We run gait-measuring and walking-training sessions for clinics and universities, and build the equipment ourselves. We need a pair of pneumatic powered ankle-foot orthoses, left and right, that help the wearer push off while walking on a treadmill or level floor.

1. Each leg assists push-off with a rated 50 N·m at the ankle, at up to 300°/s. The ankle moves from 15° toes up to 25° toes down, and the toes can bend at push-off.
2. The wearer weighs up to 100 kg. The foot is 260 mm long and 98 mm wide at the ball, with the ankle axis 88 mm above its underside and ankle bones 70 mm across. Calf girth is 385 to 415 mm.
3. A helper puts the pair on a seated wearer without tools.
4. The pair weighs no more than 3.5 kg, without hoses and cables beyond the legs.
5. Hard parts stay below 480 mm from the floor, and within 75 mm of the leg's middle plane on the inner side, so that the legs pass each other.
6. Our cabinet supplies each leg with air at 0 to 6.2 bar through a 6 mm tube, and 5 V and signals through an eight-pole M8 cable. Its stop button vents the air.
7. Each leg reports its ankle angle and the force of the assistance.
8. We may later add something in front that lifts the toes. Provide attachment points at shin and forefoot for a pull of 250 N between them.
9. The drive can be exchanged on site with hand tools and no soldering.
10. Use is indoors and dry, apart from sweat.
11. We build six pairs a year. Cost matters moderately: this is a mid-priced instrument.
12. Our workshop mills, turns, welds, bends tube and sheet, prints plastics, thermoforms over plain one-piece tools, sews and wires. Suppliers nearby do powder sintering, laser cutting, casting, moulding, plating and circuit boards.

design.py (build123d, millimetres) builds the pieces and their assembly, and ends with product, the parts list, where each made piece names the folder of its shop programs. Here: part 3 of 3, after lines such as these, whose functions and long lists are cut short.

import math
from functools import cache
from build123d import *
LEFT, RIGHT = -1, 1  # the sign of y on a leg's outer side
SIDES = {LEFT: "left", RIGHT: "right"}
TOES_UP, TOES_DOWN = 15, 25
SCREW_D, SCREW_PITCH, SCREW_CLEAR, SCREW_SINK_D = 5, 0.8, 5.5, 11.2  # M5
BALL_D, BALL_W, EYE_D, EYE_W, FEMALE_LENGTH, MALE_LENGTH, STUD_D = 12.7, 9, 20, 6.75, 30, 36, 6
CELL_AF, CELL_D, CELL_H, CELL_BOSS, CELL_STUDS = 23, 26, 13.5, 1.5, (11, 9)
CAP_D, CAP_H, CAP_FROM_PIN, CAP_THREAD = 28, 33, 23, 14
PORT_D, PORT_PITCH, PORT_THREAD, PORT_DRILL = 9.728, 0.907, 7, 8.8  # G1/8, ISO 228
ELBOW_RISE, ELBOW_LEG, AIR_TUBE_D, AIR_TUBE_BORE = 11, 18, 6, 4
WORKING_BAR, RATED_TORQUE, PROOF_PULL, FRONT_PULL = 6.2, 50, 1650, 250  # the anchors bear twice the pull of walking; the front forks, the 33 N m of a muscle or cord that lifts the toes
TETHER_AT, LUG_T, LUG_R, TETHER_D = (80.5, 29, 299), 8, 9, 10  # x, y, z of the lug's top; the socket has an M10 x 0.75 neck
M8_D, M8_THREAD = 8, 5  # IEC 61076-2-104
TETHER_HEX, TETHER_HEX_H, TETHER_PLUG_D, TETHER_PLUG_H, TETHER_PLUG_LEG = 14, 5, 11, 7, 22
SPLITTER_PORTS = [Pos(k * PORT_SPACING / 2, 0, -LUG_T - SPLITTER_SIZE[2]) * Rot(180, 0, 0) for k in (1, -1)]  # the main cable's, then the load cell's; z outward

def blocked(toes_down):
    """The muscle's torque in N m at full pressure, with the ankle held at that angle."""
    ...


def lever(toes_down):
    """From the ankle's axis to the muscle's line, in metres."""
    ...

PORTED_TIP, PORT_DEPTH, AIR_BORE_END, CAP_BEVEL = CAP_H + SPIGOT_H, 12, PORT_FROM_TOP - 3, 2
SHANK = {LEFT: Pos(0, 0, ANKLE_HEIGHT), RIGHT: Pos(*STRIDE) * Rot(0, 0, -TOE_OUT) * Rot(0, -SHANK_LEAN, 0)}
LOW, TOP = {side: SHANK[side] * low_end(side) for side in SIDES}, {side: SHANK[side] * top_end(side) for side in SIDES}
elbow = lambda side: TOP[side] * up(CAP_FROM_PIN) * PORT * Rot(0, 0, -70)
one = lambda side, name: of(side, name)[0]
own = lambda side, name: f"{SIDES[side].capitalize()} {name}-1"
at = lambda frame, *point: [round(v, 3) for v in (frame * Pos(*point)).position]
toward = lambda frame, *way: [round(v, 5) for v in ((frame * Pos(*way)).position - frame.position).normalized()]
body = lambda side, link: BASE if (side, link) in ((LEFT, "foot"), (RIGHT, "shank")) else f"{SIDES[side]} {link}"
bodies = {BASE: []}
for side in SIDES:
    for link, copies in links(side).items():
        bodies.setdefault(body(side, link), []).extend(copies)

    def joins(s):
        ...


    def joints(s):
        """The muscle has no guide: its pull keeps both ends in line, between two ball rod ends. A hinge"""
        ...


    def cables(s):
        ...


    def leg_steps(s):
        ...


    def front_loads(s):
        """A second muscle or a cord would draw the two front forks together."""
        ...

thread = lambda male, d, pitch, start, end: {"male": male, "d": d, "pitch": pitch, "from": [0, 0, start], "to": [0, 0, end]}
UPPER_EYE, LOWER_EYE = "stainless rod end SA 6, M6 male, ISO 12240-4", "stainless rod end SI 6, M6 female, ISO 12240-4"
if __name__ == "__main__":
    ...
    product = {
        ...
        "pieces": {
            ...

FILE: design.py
            "Air elbow": {"bought": "push-in elbow G1/8 for 6 mm tube, with sealing ring, 10 bar", "material": "brass CW617N", "finish": "black plastic", "grams": 12,
                          "threads": [thread(True, PORT_D, PORT_PITCH, 0, -5.5)]},
            "Load cell": {"bought": "in-line tension load cell 2 kN, 350 ohm bridge, 5 V, M6 studs", "material": "stainless steel 304", "finish": "#dcb821 paint", "grams": 50,
                          "threads": [thread(True, STUD_D, 1, 0, -CELL_STUDS[0]), thread(True, STUD_D, 1, CELL_BOSS + CELL_H, CELL_BOSS + CELL_H + CELL_STUDS[1])]},
            "Upper rod end": {"bought": UPPER_EYE, "material": "stainless steel 304", "finish": "stainless steel", "threads": [thread(True, STUD_D, 1, MALE_LENGTH - 22, MALE_LENGTH)]},
            "Lower rod end": {"bought": LOWER_EYE, "material": "stainless steel 304", "finish": "stainless steel", "threads": [thread(False, STUD_D, 1, FEMALE_LENGTH, FEMALE_LENGTH - 13)]},
            "Upper rod end ball": {"bought": UPPER_EYE, "material": "stainless steel 420", "finish": "stainless steel"},
            "Lower rod end ball": {"bought": LOWER_EYE, "material": "stainless steel 420", "finish": "stainless steel"},
            "Socket nut": {"bought": "panel nut M10 x 0.75, 14 across flats", "material": "brass C360", "finish": "chrome", "threads": [thread(False, TETHER_D, 0.75, 0, TETHER_HEX_H)]},
            "Jam nut": {"bought": "ISO4035 M6", "finish": "stainless steel"}, "E-clip": {"bought": "DIN6799 4", "finish": "stainless steel"}, "Insert": {"bought": "INSERT M4x5"},
            **{f"Button screw M5x{n}": {"bought": f"ISO7380 M5x{n}", "finish": "stainless steel"} for n in (10, 14)},
            "Flanged screw M5x10": {"bought": "flanged button head screw M5 x 10, ISO 7380-2", "material": "stainless steel 304", "finish": "stainless steel", "threads": [thread(True, SCREW_D, SCREW_PITCH, 0, -10)]},
            "Cap screw M5x10": {"bought": "ISO4762 M5x10", "finish": "stainless steel"}, "Countersunk screw M5x14": {"bought": "ISO10642 M5x14", "finish": "stainless steel"},
            "Board screw": {"bought": "ISO7045 M4x6", "material": "PA6", "finish": "white plastic"},
            **{name: {"bought": f"two-piece cap rivet, caps 8, grip {grip}", "material": "brass C260", "finish": "#e9e9ef paint", "set": True} for name, grip in (("Rivet", 6), ("Long rivet", 8))},
            "Strap loop": {"bought": "rectangular strap loop for 25 mm webbing", "material": "acetal (POM)", "finish": "white plastic"},
            "Board socket": {"bought": "JST BM05B-GHS-TBT socket, 5 poles, 1 A", "material": "PA6-GF30", "finish": "#e8dfb8 plastic"},

            "Board plug": {"bought": "JST GHR-05V-S plug, keyed and latched, 5 poles, 1 A, with sleeve", "material": "PA6", "finish": "#2a2420 plastic"},
            "Tether socket": {"bought": "M8 Y-splitter for a panel, 8 poles to 2 x 4 poles, 1.5 A, M10 x 0.75 neck", "material": "brass C360", "finish": "chrome", "grams": 12,
                              "threads": [thread(True, TETHER_D, 0.75, -LUG_T, TETHER_HEX_H), thread(True, M8_D, 1, TETHER_HEX_H, TETHER_HEX_H + M8_THREAD),
                                          *({"male": True, "d": M8_D, "pitch": 1, "from": at(port, 0, 0, 0), "to": at(port, 0, 0, M8_THREAD)} for port in SPLITTER_PORTS)]},
            "Cable plug": {"bought": "M8 cable plug, straight, screened metal body with gland, keyed, 4 poles, 3 A", "material": "brass C360", "finish": "chrome", "grams": 8,
                           "threads": [thread(False, M8_D, 1, 0, M8_THREAD + 0.5)]},
            "Tether plug": {"bought": "M8 plug, angled 45 degrees, moulded on its cable, keyed, 8 poles, 1.5 A", "material": "TPU", "finish": "#8f9bb3 plastic", "threads": [thread(False, M8_D, 1, TETHER_HEX_H, TETHER_HEX_H + M8_THREAD + 0.5)]},
            "Cable tie": {"bought": "cable tie 2.5 x 150 with spacer sleeve", "material": "PA6", "finish": "black plastic", "flexible": True},
            "Conduit": {"bought": "slit corrugated cable conduit, 17 outside", "material": "PA6", "finish": "black plastic"},
        },
        "bodies": bodies,
        "joins": [join for side in SIDES for join in joins(side)],
        "joints": [joint for side in SIDES for joint in joints(side)],
        "loops": [{"between": [body(s, "muscle tail"), body(s, "foot")], "at": at(LOW[s], 0, 0, 0), "axis": toward(SHANK[s], 0, 1, 0)} for s in SIDES],
        "slings": [[own(s, sleeve), body(s, "muscle head"), body(s, "muscle tail")] for s in SIDES for sleeve in ("braid", "bladder")],
        # The drive is the whole air muscle: bladder and braid between these two plugs, which pull on the heel pin. It only pulls, and the wearer lifts the toes again
        "drives": [{"joint": f"{SIDES[s]} ankle", "by": [one(s, "Ported plug"), one(s, "Blind plug")], "rated": RATED_TORQUE, "peak": round(blocked(-TOES_UP)), "speed": 300, "brake": False} for s in SIDES],
        # Each leg is fed from a cabinet that is left out: its regulators give 0 to 6.2 bar behind a relief valve, its 5 V is fused at 0.5 A,
        # and its stop button cuts the valves' 24 V, which vents both muscles.
        # Air: 6 mm tube, air elbow, ported plug, bladder; it leaves by the same way.
        # 5 V, 10 mA: tether poles 1 and 2, the splitter's first port, main cable, the shank's carrier board, link cable, the foot's carrier board. Each carrier makes 3.3 V, 5 mA for its sensor board.
        # Motion sensors of shank and foot: one I2C bus on poles 3 and 4, by the same cables, which have four wires each. Both sockets of a carrier have the same pin-out, so a plug may go in either.
        # A bridge from pole 5 to pole 2, under the sleeve of the main cable's board plug, sets the shank's address; the link cable leaves pole 5 empty.
        # Load cell: 5 V, 15 mA on poles 5 and 6, signal on poles 7 and 8, by the splitter's second port and its own lead, which unplugs with the muscle.
        "cables": [line for side in SIDES for line in cables(side)],
        "order": [*leg_steps(LEFT), {"group": "right leg", "steps": leg_steps(RIGHT)}, {"put": ["@right leg"], "from": [0, 1, 0], "travel": 200}],
        "show": [{"move": {"left ankle": 10, "right ankle": -16}, "seconds": 0.9}, {"move": {"left ankle": -14, "right ankle": 4}, "seconds": 1.2},
                 {"move": {"left ankle": 24, "right ankle": -16}, "seconds": 1.2}, {"move": {"left ankle": -14, "right ankle": 4}, "seconds": 1.2},
                 {"move": {"left ankle": 20, "right ankle": -16}, "seconds": 1}, {"move": {"left ankle": 0, "right ankle": 0}, "seconds": 0.7}],
        "stands": False,
        "mounted": ["Left shank shell-1", "Right shank shell-1"],  # strapped to the wearer's legs, not bolted down
        "carries": [{"on": ["Left insole-1"], "newtons": 1000}],  # the wearer, on the foot that stands flat
        "spec": {
            "grams": 2750,
            "volts": 5, "watts": 0.25,
            "loads": [load for s in SIDES for load in ({"joint": f"{SIDES[s]} ankle", "newton_metres": round(PROOF_PULL * lever(-TOES_UP))}, {"in": one(s, "Ported plug"), "bar": WORKING_BAR},
                                                       *front_loads(s))],
            "flows": [{"of": "air", "bar": WORKING_BAR, "in": at(elbow(s), ELBOW_LEG - 1, 0, ELBOW_RISE), "out": at(TOP[s], 0, 0, CAP_FROM_PIN + PORTED_TIP + 10), "bore": AIR_TUBE_BORE} for s in SIDES],
        },
    }
